**Four-wheeled sidewalk delivery robot**

**Who and why**
- Shops and restaurants need groceries and parcels taken the last few kilometres without a driver.
- The buyer runs city fleets. We build 1,000 a year.

**Cargo**
- 25 kg of goods; at least 60 litres, 250 mm deep
- Loading opening at least 380 x 400 mm, opened by power
- The cover presses on a hand with no more than 75 N
- Goods stay locked without power

**Driving**
- 8 km/h; climbs 15 % ramps fully laden
- Stops within 1 m on the level if power fails; holds on 15 % with any one brake failed
- Turns on the spot within a 1.2 m circle
- Passes an 815 mm clear doorway at any steering angle
- All wheels stay down with one standing 80 mm higher; 90 mm clearance between the wheels

**Energy**
- 48 V, 1,500 W of motors for driving and steering
- 12 hours on a charge; one person swaps the battery in 5 minutes

**Size and mass**
- 70 kg empty
- No higher than 950 mm, except for a safety flag that reaches at least 1.1 m and shows in still air and in 20 m/s gusts

**Must fit**
- The fleet's lidar: 100 mm across, 92 mm base, four M4 threads on a 52 mm square. At most 5 degrees of its view hidden
- Six cameras, four ultrasonic sensors, and a computer of 190 x 150 x 56 mm

**Environment**
- Outdoors all year: sun, rain, road salt, broken paving
- Electrical units sealed to IP66

**Cost and maker**
- Factory cost of $7,000, tooling included
- We are a small electric-vehicle builder. Assembly is by hand, about 20 a week, and we have no aluminium welder

# The design

**What the street asks**

1. **Size for 111 kg.** The brief wants 70 kg empty, but my tally of wheels, battery, chassis and shell comes to about 86. With 25 kg of goods that is 1,089 N, or 272 N a wheel. A 15 % ramp takes 162 N, and rolling about 32 N. For a kerb strike I take 2 kN on one wheel, about seven times its static load.

**Turning inside 1.2 m**

2. **Steer all four wheels.** With front steering only, turning about the middle of the rear axle puts the front wheels' centres on a circle of about 1.6 m. Skid steering needs about 20 Nm a wheel at a friction of 0.8 and scrubs the tyres; the motors are rated at 9 Nm. With kingpins at 330 and 200 mm from the centre, all axles point at the centre at atan(330/200) = 59 degrees. The arms reach 62.

3. **One steering motor a side.** Front and rear arms always turn oppositely, so one two-armed crank pushes both rods or pulls both. That saves two gear motors against steering each wheel alone, and gives up sideways driving. Turning two braked wheels takes 2 x 0.8 x 272 N x 0.102 m = 44 Nm; the drive gives 36 Nm rated and 90 peak. A pin in a slot ends the travel. There is no slip clutch, and no brake. A head-on 2 kN strike would turn an arm with 204 Nm: rods, pin and gearbox must be checked for it, or a clutch added.

**Keeping four wheels down**

4. **Two rockers and a differential bar.** On a rigid chassis an 80 mm step lifts a wheel and loses its brake. Four sprung arms need springs and dampers, and sag with the load. I join the two wheels of a side by a beam pivoted at its middle, and link both beams by a bar across the chassis, so the body rides at their mean angle. At 4 degrees each way one wheel stands 4 x 330 x sin 4° = 92 mm above the plane of the others. More would hit the shell: a crossed wheel's top reaches 254 + 29 = 283 mm, under a sill at 288.

5. **A solid beam, 20 x 65 mm, and 24 thick round its pivot.** The wheel stands 166 mm outboard, so 2 kN twists the beam by 332 Nm. An open channel with 4 mm walls would see about 640 MPa. A closed section with 4 mm walls would see about 56 MPa in shear and 44 in bending, 107 combined, and by my estimate 220 beside the pivot housing. That is too near the yield of 240 for what carries wheels and brakes: I allow 240/1.5 = 160 MPa. The solid bar sees about 34 in shear and 35 in bending there, 69 combined, so in proportion 220 x 69/107 = 142 MPa, still to be tested. It costs 1.4 kg for both beams. Where the bar thins to 20 mm, 100 mm from the pivot, it sees about 47 in shear and 33 in bending, 88 combined. The step and the drive plate's screw holes there may raise that 160/88 = 1.8 times at most, also to be tested; fatigue must be worked out for both spots. The pivot's 6005 bearings sit 78 mm apart; the outer takes (2,000 + 272) N x 153/78 = 4.5 kN of its 6.5 kN static rating. The kingpin bearings, 43 mm apart, take 2 kN x 102/43 = 4.7 kN.

**Drive and brakes in the wheel**

6. **Gearless hub motors.** The ramp needs 194 N x 0.127 m / 4 = 6.2 Nm a wheel, of 9 rated. Four wheel and two steering motors of 250 W make up the 1,500 W. A 12 Nm spring brake in each hub grips when current fails. The axle is hollow, so the motor lead crosses the kingpin axis, loops under the beam and plugs in there.

7. **Airless tyres.** They cannot puncture, and they take the small bumps. Each is stretched 3 % onto the rim and held by a screwed ring, so it changes with the motor shut.

**Loading without a swinging lid**

8. **A roller shutter.** A hinged lid would stand in the lidar's view or swing over the pavement. Eleven aluminium slats run forward and down behind the face, driven by two lead screws. Current is limited to a 50 N pull. A spring bolt locks the shutter without power. A gutter under its edges leads rain away.

**Chassis, power and sensors**

9. **Folded sheet, riveted and screwed.** Welding is out, and at 1,000 a year the cost aim favours laser-cut 2 and 3 mm sheet over large castings. A narrow pan between the beams holds the battery low. The pack leaves rearward, because rockers close the sides and the cargo box the top.

10. **One sealed case for the boards.** Six motor drivers and the power board share a die-cast case under the cargo box. Its three front sockets differ in size, so their plugs cannot be swapped.

11. **Lidar on a low turret.** It looks over the body with its top at 851 mm. The flag is a stiff folded vane, since cloth hangs limp in still air.

**How the pieces are made**

- Pan, deck, frames, bulkhead, bridge, mast, yokes, tyre rings: 5052-H32 sheet, laser-cut, folded where needed; no tooling.
- Beams, carriers, pivot housings, slats, closing bar: aluminium extrusions, sawn and machined; each keeps one section along its length, but for the beams, which are milled thinner toward the wheels, and the pivot housings, turned slimmer outboard.
- Rims, motor covers, board case: A380 die castings with draft, machined at seats and threads. 4,000 rims a year carry the die.
- Arms: forged 6061-T6 with 3° draft, machined at the joints.
- Axles, kingpins, cross shaft, flanges, collar, sleeves and spacers: turned; the axle is hardened and ground.
- Rods and differential bar: sawn bar, tapped; the bar is also milled.
- Cranks and drive plates: laser-cut plate, drilled.
- Shell, tub, hatch, cowls, hub caps: moulded ASA, which stands sunlight. Window and lenses: moulded polycarbonate. Cargo box and gutter: moulded polypropylene.
- Tyres: moulded natural rubber.
- Rails, screw blocks, pack guides: laser-cut acetal. Spring seats: moulded acetal.
- Flag vane and cargo divider: cut from sheet. Springs: coiled. Boards: FR4; those of the lamps are potted in clear resin.
- Bought: motors, brakes, gearboxes, bearings, seals, lead screws, locks, battery, computer, sensors, connectors.

**Assembly and service**

1. Build the pan round the cross shaft and differential; fit and plug in the board case.
2. Build wheels, arms and steering onto each beam; mount and link both rockers.
3. Add springs, deck, bulkhead, left side frame, gutter, shutter and right side frame.
4. Mount the turret, then screw on the side panels from inside through the open front and rear.
5. Hang the nose, slide in the cargo box, hang the tail.
6. Fit tub, battery, hatch and flag.

For a battery swap, unlock the hatch, undo two hatch screws and two pack screws, and pull. The cargo box slides out once hatch and tail are off.

**Check against the brief**

- Cargo: met. 520 x 468 x 286 mm is about 70 litres, against 60 and 250 mm deep. 25 kg is the design load.
- Opening: met, about 425 x 464 mm against 380 x 400; the parked closing bar covers the front of the box.
- Cover force: to be tested. The limit is 50 N of 75, with no sensing edge; the push of the moving screws and motor must be worked out first.
- Lock without power: met, by the spring bolt.
- 8 km/h: not shown. 167 rpm on a 127 mm radius just gives it, but a laden tyre rolls smaller: the motors need speed in hand. Ramp: met, 6.2 Nm of 9.
- Stopping: to be tested. 4 x 12 Nm / 0.127 m = 378 N stops 111 kg in 0.73 m, which leaves 0.12 s for the brakes to act.
- Holding: to be tested. Three brakes give 283 N against 162, but the steering has no brake and can swing where one side holds by a single wheel. The other side's two wheels cancel at their crank, and still hold 2 x 12 / 0.127 = 189 N. If it creeps, the steering needs brakes.
- Turning circle: met, 1.05 m of 1.2. Doorway: met, 738 mm of 815 at the widest, near 45 degrees.
- Uneven ground: met; 80 mm takes 3.5 degrees, where the rubber stops have barely touched. Clearance: met, 101 mm under the arms and 110 under the tub, where 90 is asked.
- 48 V and 1,500 W: met.
- 12 hours: to be tested. Computer, sensors, modem and face display take about 78 W. Driving at 8 km/h adds 71 for rolling and 32 to lift the brakes. I take 90 % for the converters and 75 % for the motors, so steady driving draws (78 + 32) / 0.9 + 71 / 0.75 = 217 W. A pack of 35 Ah would last under 8 hours. The 60 Ah pack has 156 cells of 18 Wh, and its 2,808 Wh last 12.9. That leaves 17 W for lamps, steering, ramps, heater and ageing, so a real route must be worked out. The cells, 21 mm across and 70 high, stand in staggered rows of seven on 165 x 441 mm, inside a case of 512 x 178 x 83. The pack weighs about 13 kg.
- Battery swap in 5 minutes: to be tested.
- Mass: missed, about 86 kg. I see no cheap way to lose sixteen kilograms, so I ask the buyer: can the fleet take this weight, or what may go to save it?
- Height: met, 851 mm of 950. Flag: height met, 1,298 mm for 1,100, and the stiff vane shows in still air; a 20 m/s gust of about 6 N bends the pole some 100 mm, to be tested.
- Lidar: fits; the flag pole hides 1.7 degrees of 5. Met. Six cameras, four ultrasonic sensors and computer: met, all mounted.
- IP66: to be tested for case, wheel motors, bought units and the four lamp boards. Behind the shell lacquer alone would miss it, so the lamp boards are potted in clear resin, with the ends of their leads cast in.
- Outdoors all year: not shown. Salt where steel meets aluminium, and the computer's heat behind a sunlit face, must be worked out and tested.
- Cost: not costed; quotes must show the $7,000, and a first build the 20 a week. Folded sheet, two steering motors, and rocker pieces shared by both sides serve it.

Weak spots still open: without upright springing, full kerbs must be rolled off slowly, if the buyer agrees. A side panel comes off only after nose, tail and cargo box. The deck's rear corners must be lifted by hand as the side frames go on. Warp of tub and cargo box is still to be measured.

The model below has no saving of mass yet. It is not released before the buyer has answered on that and on the kerbs.

design.py (build123d, millimetres) builds the pieces and their assembly, and ends with product, the parts list, where each made piece names the folder of its shop programs. Its other words: bodies: what moves as one, the first standing still; joins: how the copies of a body hold; joints: a tree, each at 0 in the pose drawn; stops: copies that meet at the end of a range; loops: pins that close a linkage; couples: gears, screws, belts and cables; followers: pushed along until they touch; rolls: how it runs on the floor; springs: their two ends; cables: drawn only; order: each copy with the way it comes from, and how far; show: about six seconds of the product at work; along: threaded on before the wire is fixed; bends: pressed aside as the other moves; carries: the load of its use; yearly: how many are made in a year; spec: the ratings, loads, sizes and flows of such a product; drives: what moves each axis; tools: tool points with their payload; unit: two parts of one bought reducer or screw. Part 1 of 5:

FILE: design.py
"""Four-wheel sidewalk delivery robot. The nose points to -x, and the left side is -y."""
import math
from functools import cache

from build123d import *


# ---- Axes
KINGPIN_X, KINGPIN_Y, ARM_REACH, WHEEL_R = 330, 200, 102, 127
STEER_RANGE = (-25, 62)
SPOT_TURN = math.degrees(math.atan2(KINGPIN_X, KINGPIN_Y))  # all four axles point at the centre
PIVOT_Z, ROCK = 222, 4  # side rockers; they end with a buffer squeezed by a fifth, and a crossed wheel still 5 mm under the shell
LID_Z, LID_STROKE = 622, 435

# ---- White body
WALL, SEAM_GAP = 3, 1.2
BODY_HALF, SIDE_BOW = 277, 20000
BODY_TOP, CREST_X, TOP_BOW, TOP_R = 655, -280, 20000, 26
KEEL_Z, CHIN_Z, CHIN_R, SILL_Z = 250, 281, 45, 288
NOSE_X, NOSE_LEAN, NOSE_BOW, NOSE_R, NOSE_SEAM = -417, 5, 1300, 100, -298
TAIL_X, TAIL_R, TAIL_SEAM = 420, 60, 342
RIM_INSET, OPENING_X, OPENING_R = 24, (-133, 378), 25
SILL_LINE, SILL_BLENDS = [(176, 300), (193, 273), (220, SILL_Z)], (10, 60)  # the side panel's lower edge, round the strip and into the wheel arch
WINDOW_SIZE, WINDOW_R, WINDOW_Z, WINDOW_T, LEDGE = (414, 240), 42, 498, 2.5, 9
WINDOW_BEVEL, BEZEL_D, BEZEL_H = 1, 28, 1.5
GRILLE_AT, GRILLE_ROWS, GRILLE_PITCH, GRILLE_D = (-257, 416), 13, 5, 3
LAMP_SIZE, LAMP_X, LAMP_Z = (86, 11), -232, 622
SIDE_EYE, FACE_EYE_Z, LENS_D = (-268, 581), 581, 19
CROWN_EYE, CROWN_LENS_D, HOOD_BLEND = (-381, 674), 13, 8
SONAR_Y, SONAR_Z, SONAR_D = 181, 321, 18
POD_X, POD_WALL = -443, 2.2
POD_SCREW_Y, POD_BOSS = 26, (11, 4.4)  # for 5.5 mm thread-forming screws
POD_ROWS = [(0, 30, 30, 14.5), (4, 43, 41, 18), (14, 62, 52, 22), (32, 76, 59, 22), (56, 80, 62, 21)]  # depth, width, height, corner
STRIP_Z, STRIP_DEPTH, STRIP_SCREW_X, STRIP_PORT_X = 272, 16, 110, 38
STRIP_BACK, STRIP_FACE = [(155, -20), (191, 0), (175, 26)], [(147, -16), (175, 1), (162, 23)]
SIDE_BOSSES = [(-280, 345), (-280, 520), (40, 345), (40, 555), (305, 345), (305, 555)]
NOSE_BOSSES, TAIL_BOSSES = [(90, 322), (150, 630)], [(110, 345), (190, 610)]
TAIL_EYE, TAIL_LAMP, TAIL_SONAR_Z, STOP_Z = (120, 590), (150, 545), 340, 470
STOP_HEAD_D, SWITCH_Z, SWITCH_D, TOW_Z = 40, 420, 19, 535
BOSS_D, PILOT_D, PILOT_DEPTH = 8.6, 3.4, 13.5  # for 4.2 mm thread-forming screws

# ---- Turret and flag
TURRET_X, CROWN_Z, CROWN_TOP_R, CROWN_TAIL = -280, 717, 64, -45
COLLAR_R, COLLAR_H, COLLAR_FLOOR = (61, 51), 55, 5
LIDAR_R, LIDAR_BASE_R, LIDAR_TOP, LIDAR_CAP, LIDAR_BOLTS = 49, 46, 851, 11, 26
FLAG_AT, FLAG_TOP, POLE_D, SOCKET_D, SOCKET_TOP = (-160, -160), 1298, 6, 16, 692
POLE_SLEEVE_D, POLE_SLEEVE_L = 10, 50
SOCKET_BORE, SOCKET_THREAD, SOCKET_SCREW_Z, SOCKET_SCREW_L = 22, 11, 685, 3
VANE_T, VANE_SPREAD, VANE_H = 1.5, 40, 175
VANE_WING = [(0, 0), (20, 0), (116, 52), (116, VANE_H + 1.3), (0, 164)]

# ---- Tub
TUB_TOP, TUB_FLOOR, TUB_HALF, HATCH_X = 300, 110, 120, 270
TUB_PROFILE = [(258, TUB_FLOOR), (352, 160), (383, 215), (417, 430)]
BELLY_ROWS = [(112, 135, 122), (127, 140, 233), (250, 162, 260), (TUB_TOP + 10, 163, 261)]  # height, half length, half width
TUB_SLOT_Y, TUB_SLOT_Z, TUB_NOTCH = (123, 201), 127, (243, 277)
TUB_SCREWS, HATCH_SCREW, SPINE_TOP, DRAINS, DRAIN_D = (200, 45), (82, 224), 291, (100, 80), 8
HATCH_LOCK_X, HATCH_LOCK_Z, HATCH_LOCK_HALF, HATCH_LOCK_EAR, BARREL_D, BARREL_Z, BARREL_L = (367, 383), (245, 283), 15, 24, 16, 254, 6
HATCH_BOLT_D, HATCH_STROKE, HATCH_PLUNGER, SHELF_X, HATCH_DROP = 8, 12, (11, 6), 364, 4
COWL_HALF, COWL_Y, COWL_Z, COWL_WALL, COWL_R, COWL_BEVEL, COWL_SCREW = 39, (-53, 52), (59, 136), 2.5, 15, 11, (9, -44)

# ---- Motor wheel, along its own axis from the mid-plane, outboard positive
TYRE_SEAT, TYRE_BEAD = 72, 19
TYRE_BORE, TYRE_HALF, TYRE_KEY, TYRE_LEAD = 70, 20, 8.5, 2  # as moulded: it is stretched 3 % onto the rim, and squeezed between cover and ring
TYRE_SIDE = [(80.5, TYRE_HALF), (83, 23), (100, 26), (116, 20.5)]
TYRE_HOLES, TYRE_RINGS, TYRE_SIPES, TYRE_GROOVE, TYRE_GROOVE_W = 36, [(106, 10.5), (89.5, 8)], 90, 7, 1.6
CAP_R, CAP_Z, CAP_WALL, CAP_GROOVE, CAP_DISC = 81, 27.5, 2, 54, 13
FLANGE_R, FLANGE_T, RIM_BORE, RIB_R, BOLT_R = 80, 3.5, 68, 4.5, 72.5
RING_R, RING_T, RING_PLAY, MOUTH_STOCK = 66.5, 3, 0.25, 2
TAP_LEAD = (3.2, 9)  # cored holes: diameter, depth
ROTOR_Z, ROTOR_BORE, STATOR_R, STATOR_ROOM = (-12, 14), 61, 60.4, 40.5
BRAKE_R, BRAKE_Z, BRAKE_BOLT_R, DISC_R, DISCS_Z, DISC_T = (26, 40), (0, 18), 32, (24.6, 36), (11.5, 14.5), 1.5
SPLINES, SPLINE_R, SPLINE_W, SPLINE_Z = 6, 28.5, 4, 11.3  # the rim's ribs that drive the brake discs
SPLINE_L, SPLINE_DRAFT, SPLINE_CORNER, SPLINE_BLEND, SPLINE_LEAD = 6, 2, 0.8, 0.5, 0.4  # their draft leaves the discs 0.3 and 0.5 of play
OUTER_BEARING_Z, INNER_BEARING_Z, STATOR_Z = 6, -26, -4
WAVE_WASHER, WAVES, WAVE_GAP, WAVE_SQUEEZE, FLOAT_FIT = (17.3, 23, 0.3), 3, 0.8, 0.2, 0.02  # the 6203 slides on a g6 seat, against a wave washer
COVER_BACK, COVER_HUB_R, SPIGOT_Z, ORING_Z = -36, 28.5, -13, -16.3
AXLE_END, AXLE_SHANK_D, AXLE_COLLAR_D, STATOR_BORE, AXLE_BORE, AXLE_KEY_Z = -96, 18, 30, 24, 8, -56
AXLE_THREAD_D, AXLE_PITCH, AXLE_NUT_H, AXLE_CENTRE_D, THRUST_WASHER = 16, 1.5, 19.6, 9, (18.2, 32, 3)
AXLE_PORT_D, AXLE_PORT_Z, AXLE_PORT_SLANT, AXLE_BORE_END = 7, -20.5, 45, -12  # the cable leaves the bore at a slant
CAST_STOCK, LEAD_IN = 0.6, 0.5
B6005, B6203, BEARING_BALL = (25, 32, 47, 12), (17, 24.4, 40, 12), 6.35  # ISO 15 bearings: bore, inner ring, outside, width
KEY_W, KEY_L, KEY_PROUD, KEYWAY_DEPTH = 5, 20, 2, 2.3  # DIN 6885 parallel key

# ---- Arm and kingpin, from where kingpin and axle cross, y outboard
ARM_HUB_Z, ARM_BOSS_Y, ARM_HALF, ARM_STOCK, ARM_DRAFT = (31, 57), (30, 60), 22, 1.5, 3
ARM_STEP_Y, ARM_STEP_Z, LEVER_R, LEVER_T = 19, 19, 36, 13
CARRIER_Z, CARRIER_R, CARRIER_FOOT, CARRIER_BOLTS = (59, 121), 30, (33, -56, -40), (23, (72, 112))
SLEEVE_L, SPACER_L, SHOULDER_D, PIN_HEAD, PIN_THREAD = 9, 31, 41, 4, 11
PIN_THREAD_D, PIN_PITCH, RELIEF_D, RELIEF_W = 20, 1, 18.4, 3
PIN_BORE, PIN_BORE_DEPTH = 14, 85  # kingpins and cross shaft are hollow
PRESS, SEAT_FIT = 0.04, 0.02  # interference on diameter of pins, and of bearings in their N7 seats

# ---- Rocker and steering, y outboard
BEAM_Y, BEAM_Z, REBATE = (126, 146), (185, 250), 2
BEAM_PAD, PIVOT_HOLE, PIVOT_PILOT = (100, 4, 3), 38, (47.1, 3.3)  # the beam is thicker inboard, round its pivot: half length, depth, corner
PLATE_THREAD, HOUSING_THREAD, COWL_THREAD, RIM_THREADS, SEAT_HOLE = 14, 13, 10, (11, 10), 6  # depths
HOUSING_L, HOUSING_R, HOUSING_FOOT, HOUSING_BOLTS, BEARING_PROUD = 87, 27.5, 18, (28, 21), 3
SHAFT_FLANGE_R, SHAFT_FLANGE_T, SHAFT_SCREW_X, SHAFT_TUBE = 34, 10, 25, (30, 2)
CLIP_X, CLIP_Z, CLIP_REACH, CLIP_T, CLIP_THREAD = 190, 190, 14, 1.5, 10  # P-clips of the motor plugs
WHEEL_LOOP = [(316, 128, 142), (262, 154, 180)]  # a wheel's lead crosses the kingpin's axis, and loops inboard of the rod and under the beam
PLUG_D, PLUG_L = 13, 44  # passes the axle's nut and the arm, so a wheel comes off with its lead
CRANK_AT, CRANK_T, CRANK_FAR_PIN, CRANK_BORE = (85, 182), 12, (-6.5, 35.5), 14  # the far pin leads, so both arms agree within 0.6 degrees
CRANK_HALF, CRANK_REACH, CRANK_CORNER, COUNTERBORE = 20, 50, 10, (11, 6.5)
OUTPUT_D, OUTPUT_PCD, OUTPUT_PILOT_L, OUTPUT_THREAD, DOWEL_D, DOWEL_L = 44, 32, 5, 12, 6, 16  # the gearbox's output flange
STOP_PIN_R, STOP_PIN_ANGLE, STOP_PIN_D, STOP_PIN_L, STOP_SLOT_W = 42, 78, 8, 26, 9
PLATE_T, PLATE_HALF, PLATE_REACH, PLATE_SCREWS = 8, 43, 55, (-36, -25, 25, 36)
GEARBOX_D, GEARBOX_PILOT, GEARBOX_PCD, GEARBOX_H, STEER_MOTOR_D, STEER_RATIO = 70, 50, 62, 106, 64, 40  # 70 mm planetary frame
BALL_W, PIN_WASHER_T, ROD_AF, ROD_SETBACK, ROD_THREAD = 12, 2, 14, 30, 18
SPRING_X, SPRING_OD, SPRING_WIRE, SPRING_COILS, SPRING_FREE, SEAT_T, SEAT_PEG = 80, 25, 3, 7, 58, 2, 8  # they only centre the rockers, and the deck's screws draw them down
BUFFER_AT, ROCKER_BUFFER, BOX_BUFFER_SIZE, BUFFER_SPACER = (347, 133), (25, 20), (20, 25), (5.3, 25, 14)
DIFF_X, DIFF_Z, DIFF_BAR, DIFF_WINDOW = -275, 266, 20, (13, 239, 292)  # the differential bar, and its window: half width, sill, head
DIFF_TAPER = [(15, 15), (96, 8)]  # from the pivot, half depth
DIFF_BUSH, BUSH_FLANGE, YOKE_GAP, YOKE_Z, YOKE_RIVETS_Z = (10, 12, 10), (18, 1), 22.2, (242, 282), (250, 274)
LINK_L, LINK_SPACER_T, WASHER_M6 = 66, 4, (6.4, 12, 1.6)

# ---- Sheet metal
SHEET, THIN, LEG, LEG_HOLE = 3, 2, 25, 15
BEND_R = {SHEET: 4, THIN: 2.5}
PAN_HALF, PAN_Z, PAN_X, PAN_END, PAN_RIVETS_X = 100, 119, 262, 362, (-225, -75, 75, 225)
TIE_X, TIE_TOP, TIE_RIVETS_X, PAN_LEG, PAN_LEG_HOLE = 150, 240, (170, 230), 22, 13
WHEEL_PORT_X, STEERING_PORT_X, PORT_Z, GROMMET_D = 150, -52, 280, 22
PAN_FLANGE_X, PAN_WINDOWS, FLOOR_WINDOW = 332, [(55, 128, 155, 225), (158, 250, 155, 203), (171, 230, 246, 286)], (12, 180, -58, 58)
TIE_WINDOW, FRAME_WINDOWS = (170, 232, -68, 68), [(-195, 25, 325, 562), (55, 290, 325, 562)]
DECK_Z, DECK_X, DECK_SCREWS_X, DECK_PORT_X, HAND_HOLE = 305, (-385, 393), (-320, -80, 80, 320), -345, (-270, -203, -78, 78)
FRAME_Y, FRAME_X, FRAME_SKIRT, FRAME_SCREWS_X = 250, -332, 265, (-235, 0, 235)
FRAME_TOP = [(-131, 642), (-127, 649), (120, 646), (345, 640), (384, 634)]
BULKHEAD_X, BULKHEAD_TOP, BULKHEAD_TABS_Z, BULKHEAD_FOOT_Y = -200, 612, (375, 550), 150
BRIDGE_Z, BRIDGE_X, BRIDGE_TABS_X, BRIDGE_SCREW_Z = 647, (-378, -139), (-304, -164), 633
BRIDGE_CORNER_X, BRIDGE_WINDOW = -322, (-325, -250, 90, 215)
MAST_HALF, MAST_X, MAST_RIVET_X = 48, 38, 24
NOSE_MOUNT_Y, NOSE_STUD_Z, NOSE_TAB_HALF, NOSE_LIP_X, NOSE_SHELF_Z = 123, 606, 15, -420, 345
NOSE_STUD, NOSE_LIFT = (5, 8, 3.3, 13), 8  # thread, shoulder, its length, head
TAIL_MOUNT, TAIL_STUD, TAIL_LIFT, END_TAB_Z = (232, 624), (5, 8, 2.3, 13), 8, (208, 240)
TAIL_TONGUE_Y, TAIL_FOOT, TAIL_FOOT_SCREW, TAIL_SPACER = (145, 175), (62, 22), (378.5, 50), (5.3, 10, 10)
CORNER_TAB_X, CORNER_TAB_LEG, CORNER_FOOT_Y, CORNER_SCREW_Y = 355, 28, 200, 232  # the side frames' rear ends hang on the tail frame's outer feet

# ---- Roller lid
SLATS, SLAT_PITCH, SLAT_HALF, SLAT_WALL, SLAT_CROWN = 11, 42, 241, 1.5, 6.5
BEAD_R, BEAD_HALF, BEAD_PLAY, SLAT_FOLD = 3, 249, 0.2, 52
BAR_X, BAR_L, TONGUE_X, TONGUE_HALF, TONGUE_T, TONGUE_HOLE = 298, 79, (8, 70), 268, 3, 4.2
NUT_X, NUT_L = 20, 24
HINGE_CORD, HINGE_GROOVE, HINGE_GROOVE_ANGLE = 2, (2.4, 1.2), 135  # the hook squeezes the sponge cord by 30 %
LIP_X, LIP_Z, LIP_HALF = 376, (617, 640), 220
GUTTER_X, GUTTER_Y, GUTTER_Z, GUTTER_END, GUTTER_WALL = (-178, -156), (232, 246.2), (601, 615), 388, 2.5
GUTTER_TABS_X, GUTTER_TAB_W, SPOUT_AT, SPOUT_L, HOSE, HOSE_END = (-125, 305), 20, (-168, 231), 12, (7, 10), 301
GUTTER_NOTCH, GUTTER_BAY, BAY_TOP = (6, 242), (19, 254), 609  # it leads round the divider's way, through the side frames: half length, reach
LOCK_X, LOCK_Y, LOCK_Z, LOCK_SIZE, LOCK_SCREW, BOLT_D, BOLT_STROKE = 359, -260, (556, 611), (28, 14), (9.5, 594), 6, 8
BEND_X, TRACK_R, TRACK_END, RAIL_T, RAIL_W = -266, 50, 311, 8, 11
RAIL_SCREWS_X, RAIL_SCREWS_Z, RAIL_PILOT, PIN_FLAT = range(-210, 365, 82), range(335, 546, 70), 2.3, 2.3
LEAD_Y, LEAD_Z, LEAD_X, LEAD, LEAD_D, JOURNAL_D = 263, 592, (-154, 332), 14, 8, 5
BLOCK_SIZE, BLOCK_SCREW_Z, PULLEY_X, PULLEY_D, PULLEY_L, BELT_W = (12, 17, 32), 11, -182, 12.2, 16, 6
BELT_L, BELT_PITCH, PULLEY_TEETH, IDLER_W, IDLER_SLOT = 580, 2, 20, 9, (540, 563)
HALL_X, HALL_Z = (BAR_X + NUT_X - LID_STROKE, BAR_X + NUT_X), 576

# ---- Cargo box
BOX_X, BOX_SIZE, BOX_WALL, BOX_DRAFT, BOX_RUNNER = 104, (520, 468, 286), 2.5, 0.75, 3  # its rim lies under the gutter; there are 300 mm under the lid
BOX_GROOVE, GROOVE_FOOT, BOX_DRAIN, BUNG_D = (3.6, 5.5), 8, (130, 175), 12  # the divider stands clear of the floor, so that all of it drains
DIVIDER_HALF = 241  # at its top, so that it lifts out between the lid's rails
BOX_STOP_Y, BOX_STOP_H, FRONT_BUFFER_Z = 220, 15, 555

# ---- Board case
CASE_X, CASE_SIZE, CASE_R, CASE_WALL, CASE_DRAFT = 92, (524, 164), 8, 3, 1  # inside, at the floor
CASE_RIM, CASE_RIM_T, CASE_BOSS_H, CASE_SCREW_OUT, CASE_LUG_OUT, CASE_LUG_Y = 14.5, 4, 9, 10, 24.5, 72
CASE_CORD, CASE_GROOVE, CASE_GROOVE_OUT = 2, (2.6, 1.5), 4  # the cord is squeezed by a quarter
CASE_COVER, CASE_SCREWS_X, CASE_SCREWS_Y = (556, 200, 20), range(-250, 251, 100), 25
VENT_HOLE, PORT_TAIL, PORT_THREAD, PORT_NUT_H, PLUG_MOUTH = 12, 8, 12, 3, 6.5
PORT_SIZES = {"Drive": (16, 20), "Harness": (23, 28), "Control": (27, 32), "Power": (32, 37)}  # panel sockets: thread of pitch 1, flange and nut. No plug fits another kind's socket
PLUG_SIZES = {"Drive": (18.6, 10, 36), "Harness": (27, 20, 46), "Control": (31, 24, 46), "Power": (36, 24, 46)}  # coupling nut, back, length from the wall's inner face
FRONT_PORT_PITCH, FRONT_PORT_Z = 54, 274
FRONT_LOOMS = {"Control": {"stop": 6, "ends": 4, "lid": 4, "computer": 6}, "Power": {"plus": 7, "minus": 7}, "Harness": {"resistor": 6, "backup": 4, "charger": 6}}  # the cables' diameters, from left to right
BOARDS_X, BOARD_Z, BOARD_THREAD, UNIT_THREAD = 100, 253, 7.2, 8

# ---- Electrics
BATTERY_X, BATTERY_HALF, BATTERY_H, BATTERY_SCREW_Y = (-250, 262), 89, 83, 35
GUIDE_Y, GUIDE_D, GUIDE_L = 26, 8, 26
PACK_GUIDE_X, PACK_GUIDE_T, PACK_GUIDE_SCREWS_Z, PACK_PLAY = 142, 12, (211, 221), 0.4
SOCKET_T, MOUNT_T, MOUNT_HOLE, MOUNT_SCREW = 11, 3, 10, (4, 6, 9, 12)  # the socket floats on two rubber mounts
BOARD_T, STANDOFF, EAR_T = 1.6, 10, 3
DRIVER_SIZE, DRIVER_AT = (90, 76), [(BOARDS_X + x, 40 * s) for x, s in ((-204, -1), (204, -1), (204, 1), (-204, 1), (-112, -1), (112, 1))]
POWER_SIZE, POWER_PROP_Y, LAMP_BOARD_SIZE, BOARD_EDGE = (130, 160), 48, (76, 14), 5
DRIVER_PLUGS, LAMP_PLUG = {"supply": (0, -28), "motor": (0, 28), "sensors": (40, 6), "brake": (-40, 12), "angle": (-40, 1)}, (-24, 0)
POWER_PLUGS = {"plus": (-50, -9), "minus": (-50, 9), "feed": (-50, -24), "charger": (-52, -38), "backup": (-52, 27), "switch": (-35, 15), "computer": (-52, -56), "converter": (-50, 50),
               "tow": (-24, 26), "drives": (50, -12), "resistor": (50, -32), "coil": (52, -47), "stop": (52, 8), "lid": (52, 22), "ends": (52, 42)}
OUTLETS_X, OUTLET_PITCH, OUTLET_Y = -6, 26, 68  # ahead of the rear wheels' sockets
POWER_OUTLETS = [(OUTLETS_X + k * OUTLET_PITCH, s * OUTLET_Y) for k, s in ((-1, -1), (1, -1), (1, 1), (-1, 1), (0, -1), (0, 1))]
CONVERTER_AT, CONTACTOR_AT, UNIT_EAR = (BOARDS_X - 112, 40), (BOARDS_X + 112, -40), 36
PANEL_SIZE, PANEL_Z, PANEL_POSTS = (320, 160, 14), 480, (145, 65)  # P10 LED module
COMPUTER_SIZE, COMPUTER_Z, COMPUTER_EARS = (190, 150, 56), 455, (105, 50)
MODEM_AT, ANTENNA_AT, BACKUP_AT, BOX_EAR, RESISTOR_AT, TAIL_PLUG_X = (-195, 0), (-195, 135), (95, 450), 62, (-250, -180), 348
CAMERA_SCREW, CAMERA_SPACER, SPEAKER_D, SPEAKER_EAR, STOP_SCREW, MOTOR_SCREW = 8, 14, 44, 29, 14, 13
HUB_Z, BOX_BUFFER, SOCKET_Z, SOCKET_SCREW_Y, CONTACT_D, CONTACT_Y = 350, (205, 430), 160, 35, 8, 12

# ---- Worked out from the above
X, Y, Z = Vector(1, 0, 0), Vector(0, 1, 0), Vector(0, 0, 1)
BOTH = (-1, 1)
PITCH = {3: 0.5, 4: 0.7, 5: 0.8, 6: 1, 8: 1.25}  # ISO metric coarse
CLEAR = {3: 3.4, 4: 4.5, 5: 5.5, 6: 6.6, 8: 9}
CLINCH = {4: (5.4, 7.9), 5: (6.4, 8.7)}  # self-clinching nuts: hole, body
RIVET_HOLE, STANDOFF_D = 4.1, 4.2
LEAN = math.tan(math.radians(NOSE_LEAN))
RIM_FACE = TYRE_BEAD + FLANGE_T
RING_Z, WAVE_Z = RIM_FACE - RING_T, OUTER_BEARING_Z - WAVE_GAP
SEAT_6005, SEAT_6203 = (B6005[2] - SEAT_FIT) / 2, (B6203[2] - SEAT_FIT) / 2
DECK_TOP, FRAME_OUT, PAN_IN = DECK_Z + SHEET, FRAME_Y + SHEET, PAN_HALF - SHEET
NOSE_FRAME_X, TAIL_FRAME_X = DECK_X[0] - THIN, DECK_X[1] + THIN
BEAM_MID, BEAM_HALF, PAD_Y = sum(BEAM_Y) / 2, KINGPIN_X + CARRIER_FOOT[0], BEAM_Y[0] - BEAM_PAD[1]
LOWER_BEARING_Z = ARM_HUB_Z[1] + SLEEVE_L
PIVOT_BEARING_Y = BEAM_Y[1] - BEARING_PROUD
BEARING_SPAN, PIVOT_SPACER_L = SPACER_L + B6005[3], HOUSING_L + BEARING_PROUD - 2 * B6005[3]
CRANK_Z = WHEEL_R + ARM_HUB_Z[0]
ROD_Z = CRANK_Z - PIN_WASHER_T - BALL_W / 2
CRANK_PINS = [(0, -LEVER_R), CRANK_FAR_PIN]
ROD_PINS = [(Vector(CRANK_AT[0] + x, CRANK_AT[1] + y, ROD_Z), Vector(end * KINGPIN_X, KINGPIN_Y - LEVER_R, ROD_Z)) for (x, y), end in zip(CRANK_PINS, (1, -1))]
ROD_L = [round((b - a).length, 1) - 2 * ROD_SETBACK for a, b in ROD_PINS]
SPRING_FITTED = DECK_Z - BEAM_Z[1] - 2 * SEAT_T
LINK_Y, LINK_Z = BEAM_Y[1] + LINK_SPACER_T + BALL_W / 2, DIFF_Z - LINK_L
IDLER_DROP = math.sqrt((BELT_L - PULLEY_TEETH * BELT_PITCH - LEAD_Y) ** 2 - LEAD_Y ** 2) / 2
HOSE_L = GUTTER_Z[0] - HOSE_END
TRACK_Z, BEND_OUT = LID_Z - TRACK_R, SHEET + BEND_R[SHEET]
PAN_TOP, TIE_Z, CASE_FLOOR, BULKHEAD_FRONT = PAN_Z + SHEET, TIE_TOP - SHEET, TIE_TOP + CASE_WALL, BULKHEAD_X - THIN
MAST_TOP, BRIDGE_TOP = CROWN_Z - WALL, BRIDGE_Z + SHEET
TELE_X = TURRET_X - MAST_X - 16


# ======== Modelling helpers: these add to, or cut from, the part being built

def mirrored(points):
    """The points, and their mirror images in the first coordinate."""
    return [(s * a, b) for a, b in points for s in BOTH]


def corners(a, b):
    return mirrored([(a, -b), (a, b)])


def around(count, radius, start=0):
    return [(radius * math.cos(t), radius * math.sin(t)) for t in (math.radians(start + k * 360 / count) for k in range(count))]


def at_x(x, points):
    return [(x, y, z) for y, z in points]


def at_y(y, points):
    return [(x, y, z) for x, z in points]


def at_z(z, points):
    return [(x, y, z) for x, y in points]


def pair(centre, du, dv=0):
    """Two points, either side of a centre."""
    return [(centre[0] + s * du, centre[1] + s * dv) for s in BOTH]


def symmetric(half):
    """An outline from its right half."""
    return half + [(-a, b) for a, b in half[::-1]]


def outline(points, radius=0, plane=Plane.XY):
    """A face through the points, with its corners rounded."""
    wire = Wire.make_polygon([Vector(p) for p in points])
    face = Face(wire)
    face = face if face.normal_at().Z > 0 else Face(Wire.make_polygon([Vector(p) for p in points[::-1]]))
    return plane * (face.fillet_2d(radius, face.vertices()) if radius else face)


def rounded(width, height, radius, plane=Plane.XY):
    with BuildSketch() as sketch:
        RectangleRounded(width, height, radius)
    return plane * sketch.face()


def turned(points, mode=Mode.ADD):
    """Revolves a profile of (radius, z) about the z axis."""
    revolve(outline(points, plane=Plane.XZ), Axis.Z, mode=mode)


def block(xs, ys, zs, mode=Mode.ADD):
    with Locations((sum(xs) / 2, sum(ys) / 2, sum(zs) / 2)):
        Box(*(abs(b - a) for a, b in (xs, ys, zs)), mode=mode)


def posts(places, way, d, length, draft=0, mode=Mode.ADD):
    """Cylinders from each place along way; with draft they widen as they go."""
    grow, base = length * math.tan(math.radians(draft)), (Align.CENTER, Align.CENTER, Align.MIN)
    with Locations(*[Plane(p, z_dir=way) for p in places]):
        if draft:
            Cone(d / 2, d / 2 + grow, length, align=base, mode=mode)
        else:
            Cylinder(d / 2, length, align=base, mode=mode)


def holes(places, way, d, depth, draft=0):
    posts(places, way, d, depth, draft, Mode.SUBTRACT)


def tapped(places, way, d, depth):
    """Blind threads, drilled three pitches deeper."""
    holes(places, way, d, depth)
    holes(places, way, d - PITCH[d], depth + 3 * PITCH[d])


def lead_ins(places, way, d):
    """Chamfers the mouths of bores."""
    holes(places, way, d + 2 * LEAD_IN, 2 * LEAD_IN, -45)


def flange(start, end, out, fold, t, leg=LEG):
    """Bends a flange onto the sheet's edge from start to end. These lie on the inner face; out points off the sheet, fold along the leg."""
    r, start, end = BEND_R[t], Vector(start), Vector(end)
    with BuildSketch() as section:
        with Locations((0, r)):
            Circle(r + t)
            Circle(r, mode=Mode.SUBTRACT)
            Rectangle(r + t, r + t, align=(Align.MIN, Align.MAX), mode=Mode.INTERSECT)
        with Locations((r, r)):
            Rectangle(t, leg - r, align=Align.MIN)
    extrude(Plane(start, x_dir=out, z_dir=out.cross(fold)) * section.face(), (end - start).length, dir=end - start)


def windows(plane, spans, radius=12):
    """Cuts rounded windows (u0, u1, v0, v1) through a sheet."""
    for u0, u1, v0, v1 in spans:
        extrude(plane * Pos((u0 + u1) / 2, (v0 + v1) / 2) * rounded(u1 - u0, v1 - v0, radius), SHEET + 1, both=True, mode=Mode.SUBTRACT)


def keyholes(x, studs, stud, lift):
    """Through a sheet across the robot. Each stud's head goes in at lift above the place where its shoulder rests."""
    slot = stud[1] / 2 + 0.2
    for y, z in studs:
        windows(Plane.YZ.offset(x), [(y - slot, y + slot, *sorted((z - math.copysign(slot + 1, lift), z + lift)))], slot - 0.2)
        holes([(x, y, z + lift)], X, stud[3] + 1, SHEET)


def bosses(places, way, length, form, wall=WALL, sizes=(BOSS_D, PILOT_D)):
    """Screw bosses that run from their seats along way into the wall of a shell, cored down to it. form(inset) is the shell's solid."""
    for d, draft, inset, mode in ((sizes[0], 0.6, wall / 3, Mode.ADD), (sizes[1], -0.5, wall + 0.2, Mode.SUBTRACT)):
        with BuildPart() as pins:
            posts(places, way, d, length, draft)
            add(form(inset), mode=Mode.INTERSECT)
        add(pins.part, mode=mode)


def prism(face, depth):
    return Solid.extrude(face, face.normal_at() * depth)


def side_plane(y):
    """A sketch plane at y, with x and z as its coordinates."""
    return Plane.XZ.offset(-y)


# ======== Standard parts

@cache
def make_screw(kind, d, length):
    """ISO 4762 cap screw, ISO 7380 button screw, or a thread-forming pan screw."""
    r = d / 2
    head, high = {"cap": ({3: 5.5, 4: 7, 5: 8.5, 6: 10}.get(d, 0) / 2, d), "button": ({6: 10.5, 8: 14}.get(d, 1.9 * d) / 2, 0.55 * d), "pan": (0.95 * d, 0.83 * d)}[kind]
    crown = {"cap": [(head, 0.9 * high), (0.9 * head, high)], "button": [(head, 0.15 * high), (0.8 * head, 0.6 * high), (0.42 * head, high)], "pan": [(head, 0.58 * high), (0.65 * head, high)]}[kind]
    tip = [(0.1 * d, -length), (r, 0.8 * d - length)] if kind == "pan" else [(0.38 * d, -length), (r, 0.12 * d - length)]
    with BuildPart() as part:
        turned([(0, -length), *tip, (r, 0), (head, 0), *crown, (0, high)])
        with BuildSketch(Plane.XY.offset(high)):
            RegularPolygon((0.4 if kind == "cap" else 0.3) * d, 6, major_radius=False)
        extrude(amount=-0.55 * high, mode=Mode.SUBTRACT)
    return part.part


SHOULDER_THREAD = 6


@cache
def make_shoulder_screw(d, shoulder, length, head):
    """From the face that its shoulder bears on."""
    top = length + 2.5
    with BuildPart() as part:
        turned([(0, -SHOULDER_THREAD), (d / 2, -SHOULDER_THREAD), (d / 2, 0), (shoulder / 2, 0), (shoulder / 2, length), (head / 2 - 0.5, length), (head / 2, length + 0.5), (head / 2, top - 1), (head / 2 - 1, top), (0, top)])
        with BuildSketch(Plane.XY.offset(top)):
            RegularPolygon(1.5, 6, major_radius=False)
        extrude(amount=-2.5, mode=Mode.SUBTRACT)
    return part.part


@cache
def make_dowel(d, length):
    r = (d + SEAT_FIT) / 2
    with BuildPart() as part:
        turned([(0, 0), (r - 0.4, 0), (r, 1), (r, length - 1), (r - 0.4, length), (0, length)])
    return part.part


@cache
def make_ring(bore, outside, width, edge=0):
    with BuildPart() as part:
        turned([(bore / 2, 0), (outside / 2, 0), (outside / 2, width), (bore / 2, width)])
        if edge:
            chamfer(part.edges().filter_by(GeomType.CIRCLE), edge)
    return part.part


@cache
def make_nut(d, flats, high, collar=0):
    """Hexagon nut, with the collar of a nylon ring."""
    with BuildPart() as part:
        with BuildSketch():
            RegularPolygon(flats / 2, 6, major_radius=False)
        extrude(amount=high)
        edge = 0.06 * flats
        turned([(d / 2, 0), (flats / 2 - 0.1, 0), (0.6 * flats, edge), (0.6 * flats, high - edge), (flats / 2 - 0.1, high), (d / 2, high)], Mode.INTERSECT)
        if collar:
            turned([(d / 2, high), (0.47 * flats, high), (0.4 * flats, high + collar), (d / 2, high + collar)])
    return part.part


BEARING_NUT_H = 9.6


@cache
def make_bearing_nut():
    """GUK slotted nut, M20 x 1, with a nylon ring."""
    with BuildPart() as part:
        add(make_ring(PIN_THREAD_D, 32, BEARING_NUT_H))
        with PolarLocations(16, 4):
            Box(4, 4, 2 * BEARING_NUT_H, mode=Mode.SUBTRACT)
    return part.part


@cache
def make_clinch_nut(d):
    shank, body = CLINCH[d]
    with BuildPart() as part:
        turned([(d / 2, -0.9), (shank / 2, -0.9), (shank / 2, 0), (body / 2, 0), (body / 2, 2), (d / 2, 2)])
    return part.part


@cache
def make_rivet(grip):
    with BuildPart() as part:
        head = [(2, 0), (3.5, 0), (3, 1.2), (1.6, 2.1), (0, 2.4)]
        turned([(r, -grip - z) for r, z in head[::-1]] + head)
    return part.part


def ball_row(size, play=0, mode=Mode.ADD):
    bore, _, outside, width = size
    with Locations((0, 0, width / 2)):
        Torus((bore + outside) / 4, (BEARING_BALL + play) / 2, mode=mode)


@cache
def make_inner_ring(size):
    with BuildPart() as part:
        add(make_ring(size[0], size[1], size[3], 0.4))
        ball_row(size, 0.2, Mode.SUBTRACT)
    return part.part


@cache
def make_outer_ring(size):
    """With the balls, which lie in the inner ring's groove."""
    with BuildPart() as part:
        add(make_ring(size[1] + 0.6, size[2], size[3], 0.4))
        ball_row(size)
    return part.part


@cache
def make_wave_washer():
    (bore, outside, t), steps = WAVE_WASHER, 8 * WAVES
    rise = WAVE_GAP + WAVE_SQUEEZE - t
    heights = [rise * math.sin(math.pi * WAVES * k / steps) ** 2 for k in range(steps)]
    rims = [Edge.make_spline([Vector(x, y, z) for (x, y), z in zip(around(steps, d / 2), heights)], periodic=True, parameters=list(range(steps + 1))) for d in (bore, outside)]
    with BuildPart() as part:
        extrude(Face.make_surface_from_curves(*rims), t, dir=Z)
    return part.part


@cache
def make_lip_seal(shaft, outside, width):
    with BuildPart() as part:
        r, R = shaft / 2, outside / 2
        turned([(r, 0), (r + 1, 0), (r + 2, width - 1.5), (R - 1.5, width - 1.5), (R - 1.5, 0), (R, 0), (R, width), (r + 1, width), (r, 1)])
    return part.part


@cache
def make_key(length):
    with BuildPart() as part:
        with BuildSketch():
            SlotOverall(length, KEY_W)
        extrude(amount=KEY_W)
    return part.part


@cache
def make_grommet(sheet):
    with BuildPart() as part:
        r = GROMMET_D / 2
        turned([(r - 2, -2), (r + 1.5, -2), (r + 1.5, 0), (r, 0), (r, sheet), (r + 2.5, sheet), (r + 2.5, sheet + 2), (r - 2, sheet + 2)])
    return part.part


@cache
def make_vent_plug():
    """From the inner face of the case's wall, as are the three that follow."""
    r, wall, squeeze = VENT_HOLE / 2, CASE_WALL, 0.6
    with BuildPart() as part:
        turned([(0, -3), (r - 0.5, -3), (r + 1.1, 0), (r + squeeze, 0), (r + squeeze, wall), (r + 2, wall), (r + 2, wall + 1.5), (r - 1, wall + 3), (0, wall + 3)])
    return part.part


@cache
def make_panel_socket(kind):
    """Goes in from inside, with its leads and their board plugs already on. Its flange carries the seal."""
    hole, flange_d = PORT_SIZES[kind]
    r = hole / 2 - 0.05
    with BuildPart() as part:
        turned([(0, -PORT_TAIL), (r - 1, -PORT_TAIL), (r - 1, -2), (flange_d / 2, -2), (flange_d / 2, 0), (r, 0), (r, PORT_THREAD - 0.6), (r - 0.6, PORT_THREAD), (0, PORT_THREAD)])
    return part.part


@cache
def make_socket_nut(kind):
    hole, outside = PORT_SIZES[kind]
    with BuildPart() as part:
        add(Pos(0, 0, CASE_WALL) * make_ring(hole, outside, PORT_NUT_H))
        with PolarLocations(outside / 2, 4):
            Box(1.6, 2.5, 2 * PORT_THREAD, mode=Mode.SUBTRACT)
    return part.part


@cache
def make_cable_plug(kind):
    (outside, back, end), r = PLUG_SIZES[kind], PORT_SIZES[kind][0] / 2
    with BuildPart() as part:
        turned([(0, PORT_THREAD), (r, PORT_THREAD), (r, PLUG_MOUTH), (outside / 2, PLUG_MOUTH), (outside / 2, end - 8), (back / 2, end), (0, end)])
    return part.part


@cache
def make_socket_mount():
    """Flanged rubber bush, one from each face of the sheet. Its flange is squeezed to MOUNT_T."""
    bore, r, free = MOUNT_SCREW[1] / 2, MOUNT_HOLE / 2, MOUNT_T + 0.5
    with BuildPart() as part:
        turned([(bore, -free), (r + 2, -free), (r + 2, 0), (r, 0), (r, SHEET / 2), (bore, SHEET / 2)])
    return part.part


CLIP_LIFT = PLUG_D / 2 + CLIP_T


@cache
def make_clip():
    """P-clip, from its screw hole."""
    with BuildPart() as part:
        block((-5, 5), (-5, CLIP_REACH), (0, CLIP_T))
        posts([(-5, CLIP_REACH, CLIP_LIFT)], X, 2 * CLIP_LIFT - 0.2, 10)
        holes([(-5, CLIP_REACH, CLIP_LIFT)], X, PLUG_D, 10)
        holes([(0, 0, 0)], Z, CLEAR[4], CLIP_T)
    return part.part


@cache
def make_motor_plug():
    """In-line plug and socket, mated."""
    half = [(0, PLUG_L / 2), (4, PLUG_L / 2), (PLUG_D / 2, PLUG_L / 2 - 9)]
    with BuildPart() as part:
        turned(half + [(r, -z) for r, z in half[::-1]])
    return part.part


# ======== White body: every panel is cut from one hull

def side_y(x):
    return BODY_HALF - x * x / (2 * SIDE_BOW)


def plan(z, inset, tail=TAIL_X, tail_r=TAIL_R):
    """The body's outline at height z: bowed sides and nose, round corners."""
    front, bow, rear = NOSE_X - (BODY_TOP - z) * LEAN + inset, NOSE_BOW - inset, tail - inset
    half = side_y(front) - inset
    corner = front + bow - math.sqrt(bow ** 2 - half ** 2)
    with BuildSketch() as sketch:
        with BuildLine():
            ends = [[(x, s * (side_y(x) - inset)) for x in (corner, (corner + rear) / 2, rear)] for s in BOTH]
            ThreePointArc(*ends[0])
            Line(ends[0][2], ends[1][2])
            ThreePointArc(*ends[1][::-1])
            ThreePointArc(ends[1][0], (front, 0), ends[0][0])
        make_face()
        fillet(sketch.vertices().group_by(Axis.X)[0], NOSE_R - inset)
        fillet(sketch.vertices().group_by(Axis.X)[-1], tail_r - inset)
    return Plane.XY.offset(z) * sketch.face()


@cache
def hull(inset=0):
    """The solid body, inset below its skin. The top falls slightly to the rear, and the underside rises to both ends."""
    far = 470
    top = [(x, BODY_TOP - inset - (x - CREST_X) ** 2 / (2 * TOP_BOW)) for x in (far, 0, -far)]
    keel = [(-far, CHIN_Z + inset), (0, KEEL_Z + inset), (far, CHIN_Z + inset)]
    with BuildPart() as part:
        loft([plan(z, inset) for z in (KEEL_Z - 10, BODY_TOP + 10)], ruled=True)
        with BuildSketch(Plane.XZ):
            with BuildLine():
                ThreePointArc(*keel)
                Line(keel[2], top[0])
                ThreePointArc(*top)
                Line(top[2], keel[0])
            make_face()
        extrude(amount=far, both=True, mode=Mode.INTERSECT)
        fillet(part.faces().sort_by(Axis.Z)[-1].edges(), TOP_R - inset)
        fillet(part.faces().sort_by(Axis.Z)[0].edges(), CHIN_R - inset)
    return part.part


def lengthwise(points):
    """All that lies within an outline seen from the side."""
    return prism(outline(points, plane=side_plane(500)), 1000)


def nose_seam(gap):
    return [(NOSE_SEAM + gap - (BODY_TOP - z) * LEAN, z) for z in (SILL_Z, BODY_TOP + 100)]


@cache
def top_opening():
    with BuildPart() as part:
        extrude(Pos(0, 0, -20) * plan(BODY_TOP, RIM_INSET), 150, dir=Z)
        block((OPENING_X[1], 600), (-400, 400), (0, 900), Mode.SUBTRACT)
        fillet(part.edges().filter_by(Axis.Z).group_by(Axis.X)[-1], OPENING_R)
    return part.part


def face_outline(grow):
    """The window's outline, drawn through the nose."""
    return prism(rounded(WINDOW_SIZE[0] + 2 * grow, WINDOW_SIZE[1] + 2 * grow, WINDOW_R + grow, Plane.YZ.offset(-470) * Pos(0, WINDOW_Z)), 110)


def pod_form(inset):
    """A sensor pod, from its face at x = 0 rearward."""
    return Solid.make_loft([rounded(w - 2 * inset, h - 2 * inset, r - inset, Plane.YZ.offset(x + inset * max(1 - x / 14, 0))).outer_wire() for x, w, h, r in POD_ROWS], ruled=True)


def pod_rooms():
    return [Pos(POD_X, s * SONAR_Y, SONAR_Z) * pod_form(-0.5) for s in BOTH]


def nose_boss_seats():
    return [(x, s * y, z) for x, (y, z) in zip((NOSE_LIP_X, NOSE_FRAME_X), NOSE_BOSSES) for s in BOTH]


def make_nose():
    low, high = nose_seam(-SEAM_GAP / 2)
    with BuildPart() as part:
        add(hull())
        add(lengthwise([(-500, SILL_Z), low, high, (-500, high[1])]), mode=Mode.INTERSECT)
        add(hull(WALL) - face_outline(2.5), mode=Mode.SUBTRACT)
        add(hull(WINDOW_T + 2.7), mode=Mode.SUBTRACT)
        add(face_outline(0.4) - hull(WINDOW_T + 0.1), mode=Mode.SUBTRACT)  # the window's ledge
        add([face_outline(-LEDGE), top_opening(), *pod_rooms()], mode=Mode.SUBTRACT)
        for s in BOTH:
            block((-450, -390), (s * (SONAR_Y - 20), s * (SONAR_Y + 20)), (SILL_Z - 5, SONAR_Z - 26), Mode.SUBTRACT)
        bosses(nose_boss_seats(), -X, 40, hull)
    return part.part


def make_window():
    eye, out = Vector(NOSE_X - (BODY_TOP - FACE_EYE_Z) * LEAN, 0, FACE_EYE_Z), Vector(-1, 0, LEAN).normalized()
    with BuildPart() as part:
        add(face_outline(0))
        add(hull(), mode=Mode.INTERSECT)
        add(hull(WINDOW_T), mode=Mode.SUBTRACT)
        chamfer([face.edges().filter_by(lambda edge: edge.geom_type != GeomType.LINE or edge.length > 2 * WINDOW_T).sort_by(Axis.X)[0] for face in part.faces() if abs(face.normal_at().X) < 0.01], WINDOW_BEVEL)
        posts([eye - out], out, BEZEL_D + 2, BEZEL_H + 1, -45)  # the camera's bezel
        holes([(-470, 0, FACE_EYE_Z)], X, LENS_D + 1, 110)
    return part.part


@cache
def make_pod():
    depth, seats = POD_ROWS[-1][0], [(POD_ROWS[-1][0], s * POD_SCREW_Y, 0) for s in BOTH]
    with BuildPart() as part:
        add(pod_form(0))
        add(pod_form(POD_WALL), mode=Mode.SUBTRACT)
        bosses(seats, -X, depth, pod_form, POD_WALL, POD_BOSS)
        holes([(-1, 0, 0)], X, SONAR_D, 5)
    return part.part


def lamp_plane(s):
    """On the side panel's inner face, z outward."""
    return Plane((LAMP_X, s * (side_y(LAMP_X) - WALL), LAMP_Z), x_dir=(1, -s * LAMP_X / SIDE_BOW, 0), z_dir=(LAMP_X / SIDE_BOW, s, 0))


def lamp_slot(plane):
    with BuildSketch() as sketch:
        SlotOverall(LAMP_SIZE[0] + 0.5, LAMP_SIZE[1] + 0.5)
    return prism(plane.offset(-2) * sketch.face(), 10)

@cache
def make_left_panel():
    low, high = nose_seam(SEAM_GAP / 2)
    rear, skin = TAIL_SEAM - SEAM_GAP / 2, -BODY_HALF - 1
    sill = [(-x, z) for x, z in SILL_LINE[::-1]] + SILL_LINE
    steps = [k - GRILLE_ROWS // 2 for k in range(GRILLE_ROWS)]
    grille = [(GRILLE_AT[0] + (i + j * LEAN) * GRILLE_PITCH, skin, GRILLE_AT[1] + j * GRILLE_PITCH) for i in steps for j in steps if abs(i) + abs(j) < GRILLE_ROWS - 1]
    seats = [(x, -FRAME_OUT, z) for x, z in SIDE_BOSSES]
    with BuildPart() as part:
        with BuildSketch(side_plane(-200)) as side:
            add(outline([low, *sill, (rear, SILL_Z), (rear, high[1]), high]))
            for (x, _), radius in zip(SILL_LINE[::2], SILL_BLENDS):
                fillet([v for v in side.vertices() if round(abs(v.X)) == x], radius)
        extrude(amount=100)
        add(hull(), mode=Mode.INTERSECT)
        add([hull(WALL), top_opening()], mode=Mode.SUBTRACT)
        bosses(seats, -Y, 30, hull)
        holes([(SIDE_EYE[0], skin, SIDE_EYE[1])], Y, LENS_D + 1, 10)
        add(lamp_slot(lamp_plane(-1)), mode=Mode.SUBTRACT)
        holes(grille, Y, GRILLE_D, 10)
    return part.part


def make_right_panel():
    with BuildPart() as part:
        add(make_left_panel())
        mirror(about=Plane.XZ, mode=Mode.REPLACE)
    return part.part


def tail_plane(y, z, x=TAIL_X - WALL):
    return Plane((x, y, z), x_dir=Y, z_dir=X)


def make_tail():
    seats = [(TAIL_FRAME_X, y, z) for y, z in mirrored(TAIL_BOSSES)]
    ports = [(mirrored([TAIL_EYE]), LENS_D + 1), (mirrored([(SONAR_Y, TAIL_SONAR_Z)]), SONAR_D), ([(0, STOP_Z)], STOP_HEAD_D + 1), ([(0, SWITCH_Z), (0, TOW_Z)], SWITCH_D + 1)]
    with BuildPart() as part:
        block((TAIL_SEAM + SEAM_GAP / 2, 500), (-400, 400), (SILL_Z, 700))
        add(hull(), mode=Mode.INTERSECT)
        add([hull(WALL), top_opening()], mode=Mode.SUBTRACT)
        bosses(seats, X, 30, hull)
        for places, d in ports:  # cameras, sensors, stop button, main switch and tow button
            holes([(DECK_X[1] - 10, y, z) for y, z in places], X, d, 50)
        add([lamp_slot(tail_plane(y, z)) for y, z in mirrored([TAIL_LAMP])], mode=Mode.SUBTRACT)
    return part.part


@cache
def make_lens():
    with BuildPart() as part:
        with BuildSketch():
            SlotOverall(*LAMP_SIZE)
        extrude(amount=WALL, taper=2)
        with BuildSketch():
            SlotOverall(LAMP_SIZE[0] + 10, LAMP_SIZE[1] + 3)
        extrude(amount=-1.2)
    return part.part


def strip_form(inset):
    """The lower side strip, from its back at z = 0."""
    def row(points, z):
        face = outline(symmetric(points), 6)
        return Pos(0, 0, z) * (face.outer_wire().offset_2d(-inset) if inset else face.outer_wire())
    return Solid.make_loft([row(STRIP_BACK, 0), row(STRIP_FACE, STRIP_DEPTH - inset)], ruled=True)


@cache
def make_strip():
    seats = [(s * STRIP_SCREW_X, 0, 0) for s in BOTH]
    with BuildPart() as part:
        add(strip_form(0))
        add(strip_form(2.5), mode=Mode.SUBTRACT)
        posts(seats, Z, BOSS_D, STRIP_DEPTH - 1, 0.6)
        holes(seats, Z, PILOT_D, PILOT_DEPTH, -0.5)
        holes([(STRIP_PORT_X, 0, 0)], Z, 4, STRIP_DEPTH)
    return part.part


# ======== Crown, turret and flag

@cache
def dome(drop):
    """The crown's form, lowered by drop: a loft from the body's rim to the round seat of the collar."""
    rim, count, rim_z = plan(BODY_TOP, RIM_INSET + 1, CROWN_TAIL + RIM_INSET, NOSE_R + 10).outer_wire(), 72, BODY_TOP - 0.5
    centre = Vector(TURRET_X, 0, 0)
    feet = [rim.position_at(k / count) for k in range(count)]
    feet = [Vector(p.X, p.Y, 0) - centre for p in feet]
    sections = []
    for share in (-0.12, 1):
        height = Z * (rim_z + share * (CROWN_Z - rim_z) - drop)
        points = [centre + p + (p.normalized() * CROWN_TOP_R - p) * share + height for p in feet]
        sections.append(Wire([Edge.make_spline(points, periodic=True, parameters=list(range(count + 1)))]))
    return Solid.make_loft(sections, ruled=True)


def crown_form(inset):
    hood_r, hood_at = 16 - inset, (CROWN_EYE[0] + 17, 0, CROWN_EYE[1])
    rear = OPENING_X[0] - inset
    with BuildPart() as part:
        add(dome(inset))
        add(lengthwise([(rear + 0.5, 600), (100, 600), (100, 750), (rear - 3, 750)]), mode=Mode.SUBTRACT)
        with BuildSketch(Plane(hood_at, x_dir=X, z_dir=-Y)):  # the hood of the forward camera
            with BuildLine():
                arc = CenterArc((0, 0), hood_r, 3, 87)
                Polyline(arc @ 1, (0, -18), (hood_r + 1, -18), arc @ 0)
            make_face()
        revolve(axis=Axis(hood_at, Z))
        slope = part.faces().filter_by(GeomType.PLANE, reverse=True).sort_by(SortBy.AREA)[-1]
        fillet(slope.inner_wires()[0].edges(), HOOD_BLEND + inset)
    return part.part


def lidar_bolts(z):
    return [(TURRET_X + x, y, z) for x, y in corners(LIDAR_BOLTS, LIDAR_BOLTS)]


@cache
def crown_moulding():
    with BuildPart() as part:
        add(crown_form(0))
        add(crown_form(WALL), mode=Mode.SUBTRACT)
        extrude(Pos(0, 0, -WALL - 1) * plan(BODY_TOP, RIM_INSET + SEAM_GAP), 100, dir=Z, mode=Mode.INTERSECT)
        holes([(*FLAG_AT, BODY_TOP)], Z, SOCKET_D + 0.6, 60)
        holes([(TURRET_X, 0, MAST_TOP)], Z, GROMMET_D + 6, WALL)
        holes(lidar_bolts(MAST_TOP), Z, CLEAR[4], WALL)
    return part.part


def make_crown():
    with BuildPart() as part:
        add(crown_moulding())
        holes([(CROWN_EYE[0] - 5, 0, CROWN_EYE[1])], X, CROWN_LENS_D + 1, 24)
    return part.part


COLLAR_PROFILE = [(COLLAR_R[0], 0), (COLLAR_R[0], 2), (COLLAR_R[1], COLLAR_H - 1), (COLLAR_R[1] - 1, COLLAR_H)]
COLLAR_BORE = [(LIDAR_BASE_R + 1.2, COLLAR_H), (LIDAR_BASE_R + 0.2, COLLAR_H - 1), (LIDAR_BASE_R + 0.2, COLLAR_FLOOR), (12.5, COLLAR_FLOOR), (12.5, 0)]


def make_collar():
    with BuildPart() as part:
        turned(COLLAR_PROFILE + COLLAR_BORE)
        holes(corners(LIDAR_BOLTS, LIDAR_BOLTS), Z, CLEAR[4], COLLAR_FLOOR)
    return part.part


LIDAR_H = LIDAR_TOP - CROWN_Z - COLLAR_FLOOR
LIDAR_WAIST = COLLAR_H - COLLAR_FLOOR + 0.5


def make_lidar():
    with BuildPart() as part:
        cap, core = LIDAR_H - LIDAR_CAP, LIDAR_R - 3
        turned([(0, 0), (LIDAR_BASE_R, 0), (LIDAR_BASE_R, LIDAR_WAIST - 4), (core - 6, LIDAR_WAIST), (core, LIDAR_WAIST), (core, cap), (LIDAR_R + 0.5, cap), (LIDAR_R + 1, LIDAR_H - 2), (LIDAR_R - 2, LIDAR_H), (0, LIDAR_H)])
        holes(corners(LIDAR_BOLTS, LIDAR_BOLTS), Z, 4, 10)
        holes([(0, 0, 0)], Z, 16, 10)  # socket
    return part.part


def make_lidar_window():
    return make_ring(2 * LIDAR_R - 6, 2 * LIDAR_R, LIDAR_H - LIDAR_CAP - LIDAR_WAIST)


SOCKET_H = SOCKET_TOP - BRIDGE_TOP
SOCKET_PROFILE = [(SOCKET_D / 2, 0), (SOCKET_D / 2, SOCKET_H - 2), (SOCKET_D / 2 - 2, SOCKET_H)]
SOCKET_SCREW_AT = Vector(0, 0, SOCKET_SCREW_Z - BRIDGE_TOP)


def make_flag_socket():
    """The flag pulls out once the set screw, just above the crown, is eased."""
    with BuildPart() as part:
        turned([(0, 0), *SOCKET_PROFILE, (0, SOCKET_H)])
        holes([(0, 0, SOCKET_H)], -Z, POLE_SLEEVE_D + 0.1, SOCKET_BORE)
        holes([SOCKET_SCREW_AT], X, 3, SOCKET_D)  # M3
        tapped([(0, 0, 0)], Z, 5, SOCKET_THREAD)
    return part.part


POLE_FOOT = SOCKET_TOP - SOCKET_BORE
VANE_Z = FLAG_TOP - VANE_H
POLE_L = VANE_Z + VANE_WING[-1][1] + 3 - POLE_FOOT


def make_pole():
    with BuildPart() as part:
        posts([(0, 0, 0)], Z, POLE_D, POLE_L)
    return part.part


FERRULE_H, FERRULE_BORE = 13, POLE_D + 0.1
FERRULE_PROFILE = [(4.5, 0), (6, 4), (6, FERRULE_H)]


def make_ferrule():
    with BuildPart() as part:
        turned([(FERRULE_BORE / 2, 0), *FERRULE_PROFILE, (FERRULE_BORE / 2, FERRULE_H)])
    return part.part


def make_pole_sleeve():
    """Bonded on the pole's foot, where it takes the set screw."""
    r, bore = POLE_SLEEVE_D / 2, FERRULE_BORE / 2
    with BuildPart() as part:
        turned([(bore, 0), (r - LEAD_IN, 0), (r, LEAD_IN), (r, POLE_SLEEVE_L), (bore, POLE_SLEEVE_L)])
    return part.part


def make_vane():
    """A stiff red sheet, folded round the pole to a V that opens rearward."""
    r, half = POLE_D / 2 + 0.05, 90 - VANE_SPREAD
    with BuildPart() as part:
        revolve(Rot(0, 0, 180 - half) * outline([(r, 0), (r + VANE_T, 0), (r + VANE_T, VANE_WING[-1][1]), (r, VANE_WING[-1][1])], plane=Plane.XZ), Axis.Z, 2 * half)
        with BuildSketch(mode=Mode.PRIVATE) as wing:
            add(outline(VANE_WING))
            fillet(wing.vertices().group_by(Axis.X)[-1], 12)
        for s in BOTH:
            turn = Rot(0, 0, s * VANE_SPREAD)
            extrude(turn * side_plane(s * r).location * wing.face(), VANE_T, dir=(turn * Pos(0, s, 0)).position)
    return part.part


# ======== Tub

@cache
def spine_form(inset):
    """The tub's narrow part, which runs from chin to chin between the rockers."""
    side = outline(symmetric(TUB_PROFILE), 45)
    side = Face(side.outer_wire().offset_2d(-inset)) if inset else side
    def level(z):
        half = TUB_HALF - inset - (TUB_TOP - z) * math.tan(math.radians(1))
        ends = [[(x, s * (half - x * x / (2 * SIDE_BOW))) for x in (-430, 0, 430)] for s in BOTH]
        with BuildSketch() as sketch:
            with BuildLine():
                for k in (0, 1):
                    ThreePointArc(*ends[k])
                    Line(ends[0][2 * k], ends[1][2 * k])
            make_face()
        return Plane.XY.offset(z) * sketch.face()
    with BuildPart() as part:
        loft([level(z) for z in (TUB_FLOOR - 10, TUB_TOP + 50)], ruled=True)
        extrude(Plane.XZ * side, 200, both=True, mode=Mode.INTERSECT)
        flanks = [f for f in part.faces() if abs(f.normal_at().Y) > 0.9]
        fillet([e for f in flanks for e in f.edges() if e.center().Z < TUB_TOP + 45], 12 - inset)
    return part.part


@cache
def tub_form(inset):
    with BuildPart() as part:
        loft([rounded(2 * (x - inset), 2 * (y - inset), 12 - inset, Plane.XY.offset(z + (inset if k < 2 else 0))) for k, (z, x, y) in enumerate(BELLY_ROWS)], ruled=True)
        add(spine_form(inset))
    return part.part


def strip_plane(s):
    """On the belly's upper band, z outward."""
    (z0, _, y0), (z1, _, y1) = BELLY_ROWS[2:]
    slope = (y1 - y0) / (z1 - z0)
    return Plane((0, s * (y0 + slope * (STRIP_Z - z0)), STRIP_Z), x_dir=(-s, 0, 0), z_dir=(0, s, -slope))


def strip_screws():
    return [strip_plane(s).location * Pos(k * STRIP_SCREW_X, 0, -WALL) for s in BOTH for k in BOTH]


def tub_slots():
    """Slots for the beams and rods, and notches for the differential bar, the side frames and the deck's screws."""
    with BuildPart() as part:
        block((-500, 500), (-TUB_SLOT_Y[0] - 1, TUB_SLOT_Y[0] + 1), (SPINE_TOP, 400))
        half, sill, _ = DIFF_WINDOW
        extrude(outline([(DIFF_X + x, z) for x, z in symmetric([(half, sill - 3), (half + 1, TUB_TOP)])], plane=Plane.XZ), TUB_SLOT_Y[0] + 1, both=True)
        for sx, sy in corners(1, 1):
            block((sx * 120, sx * 180), [sy * y for y in TUB_SLOT_Y], (TUB_SLOT_Z, 400))
        for s in BOTH:
            block((-200, 200), (s * TUB_NOTCH[0], s * 300), (TUB_NOTCH[1] + 5, 400))
            block((-200, 200), (s * TUB_NOTCH[0], s * (FRAME_OUT + 2)), (TUB_NOTCH[1], 400))
    return part.solids()
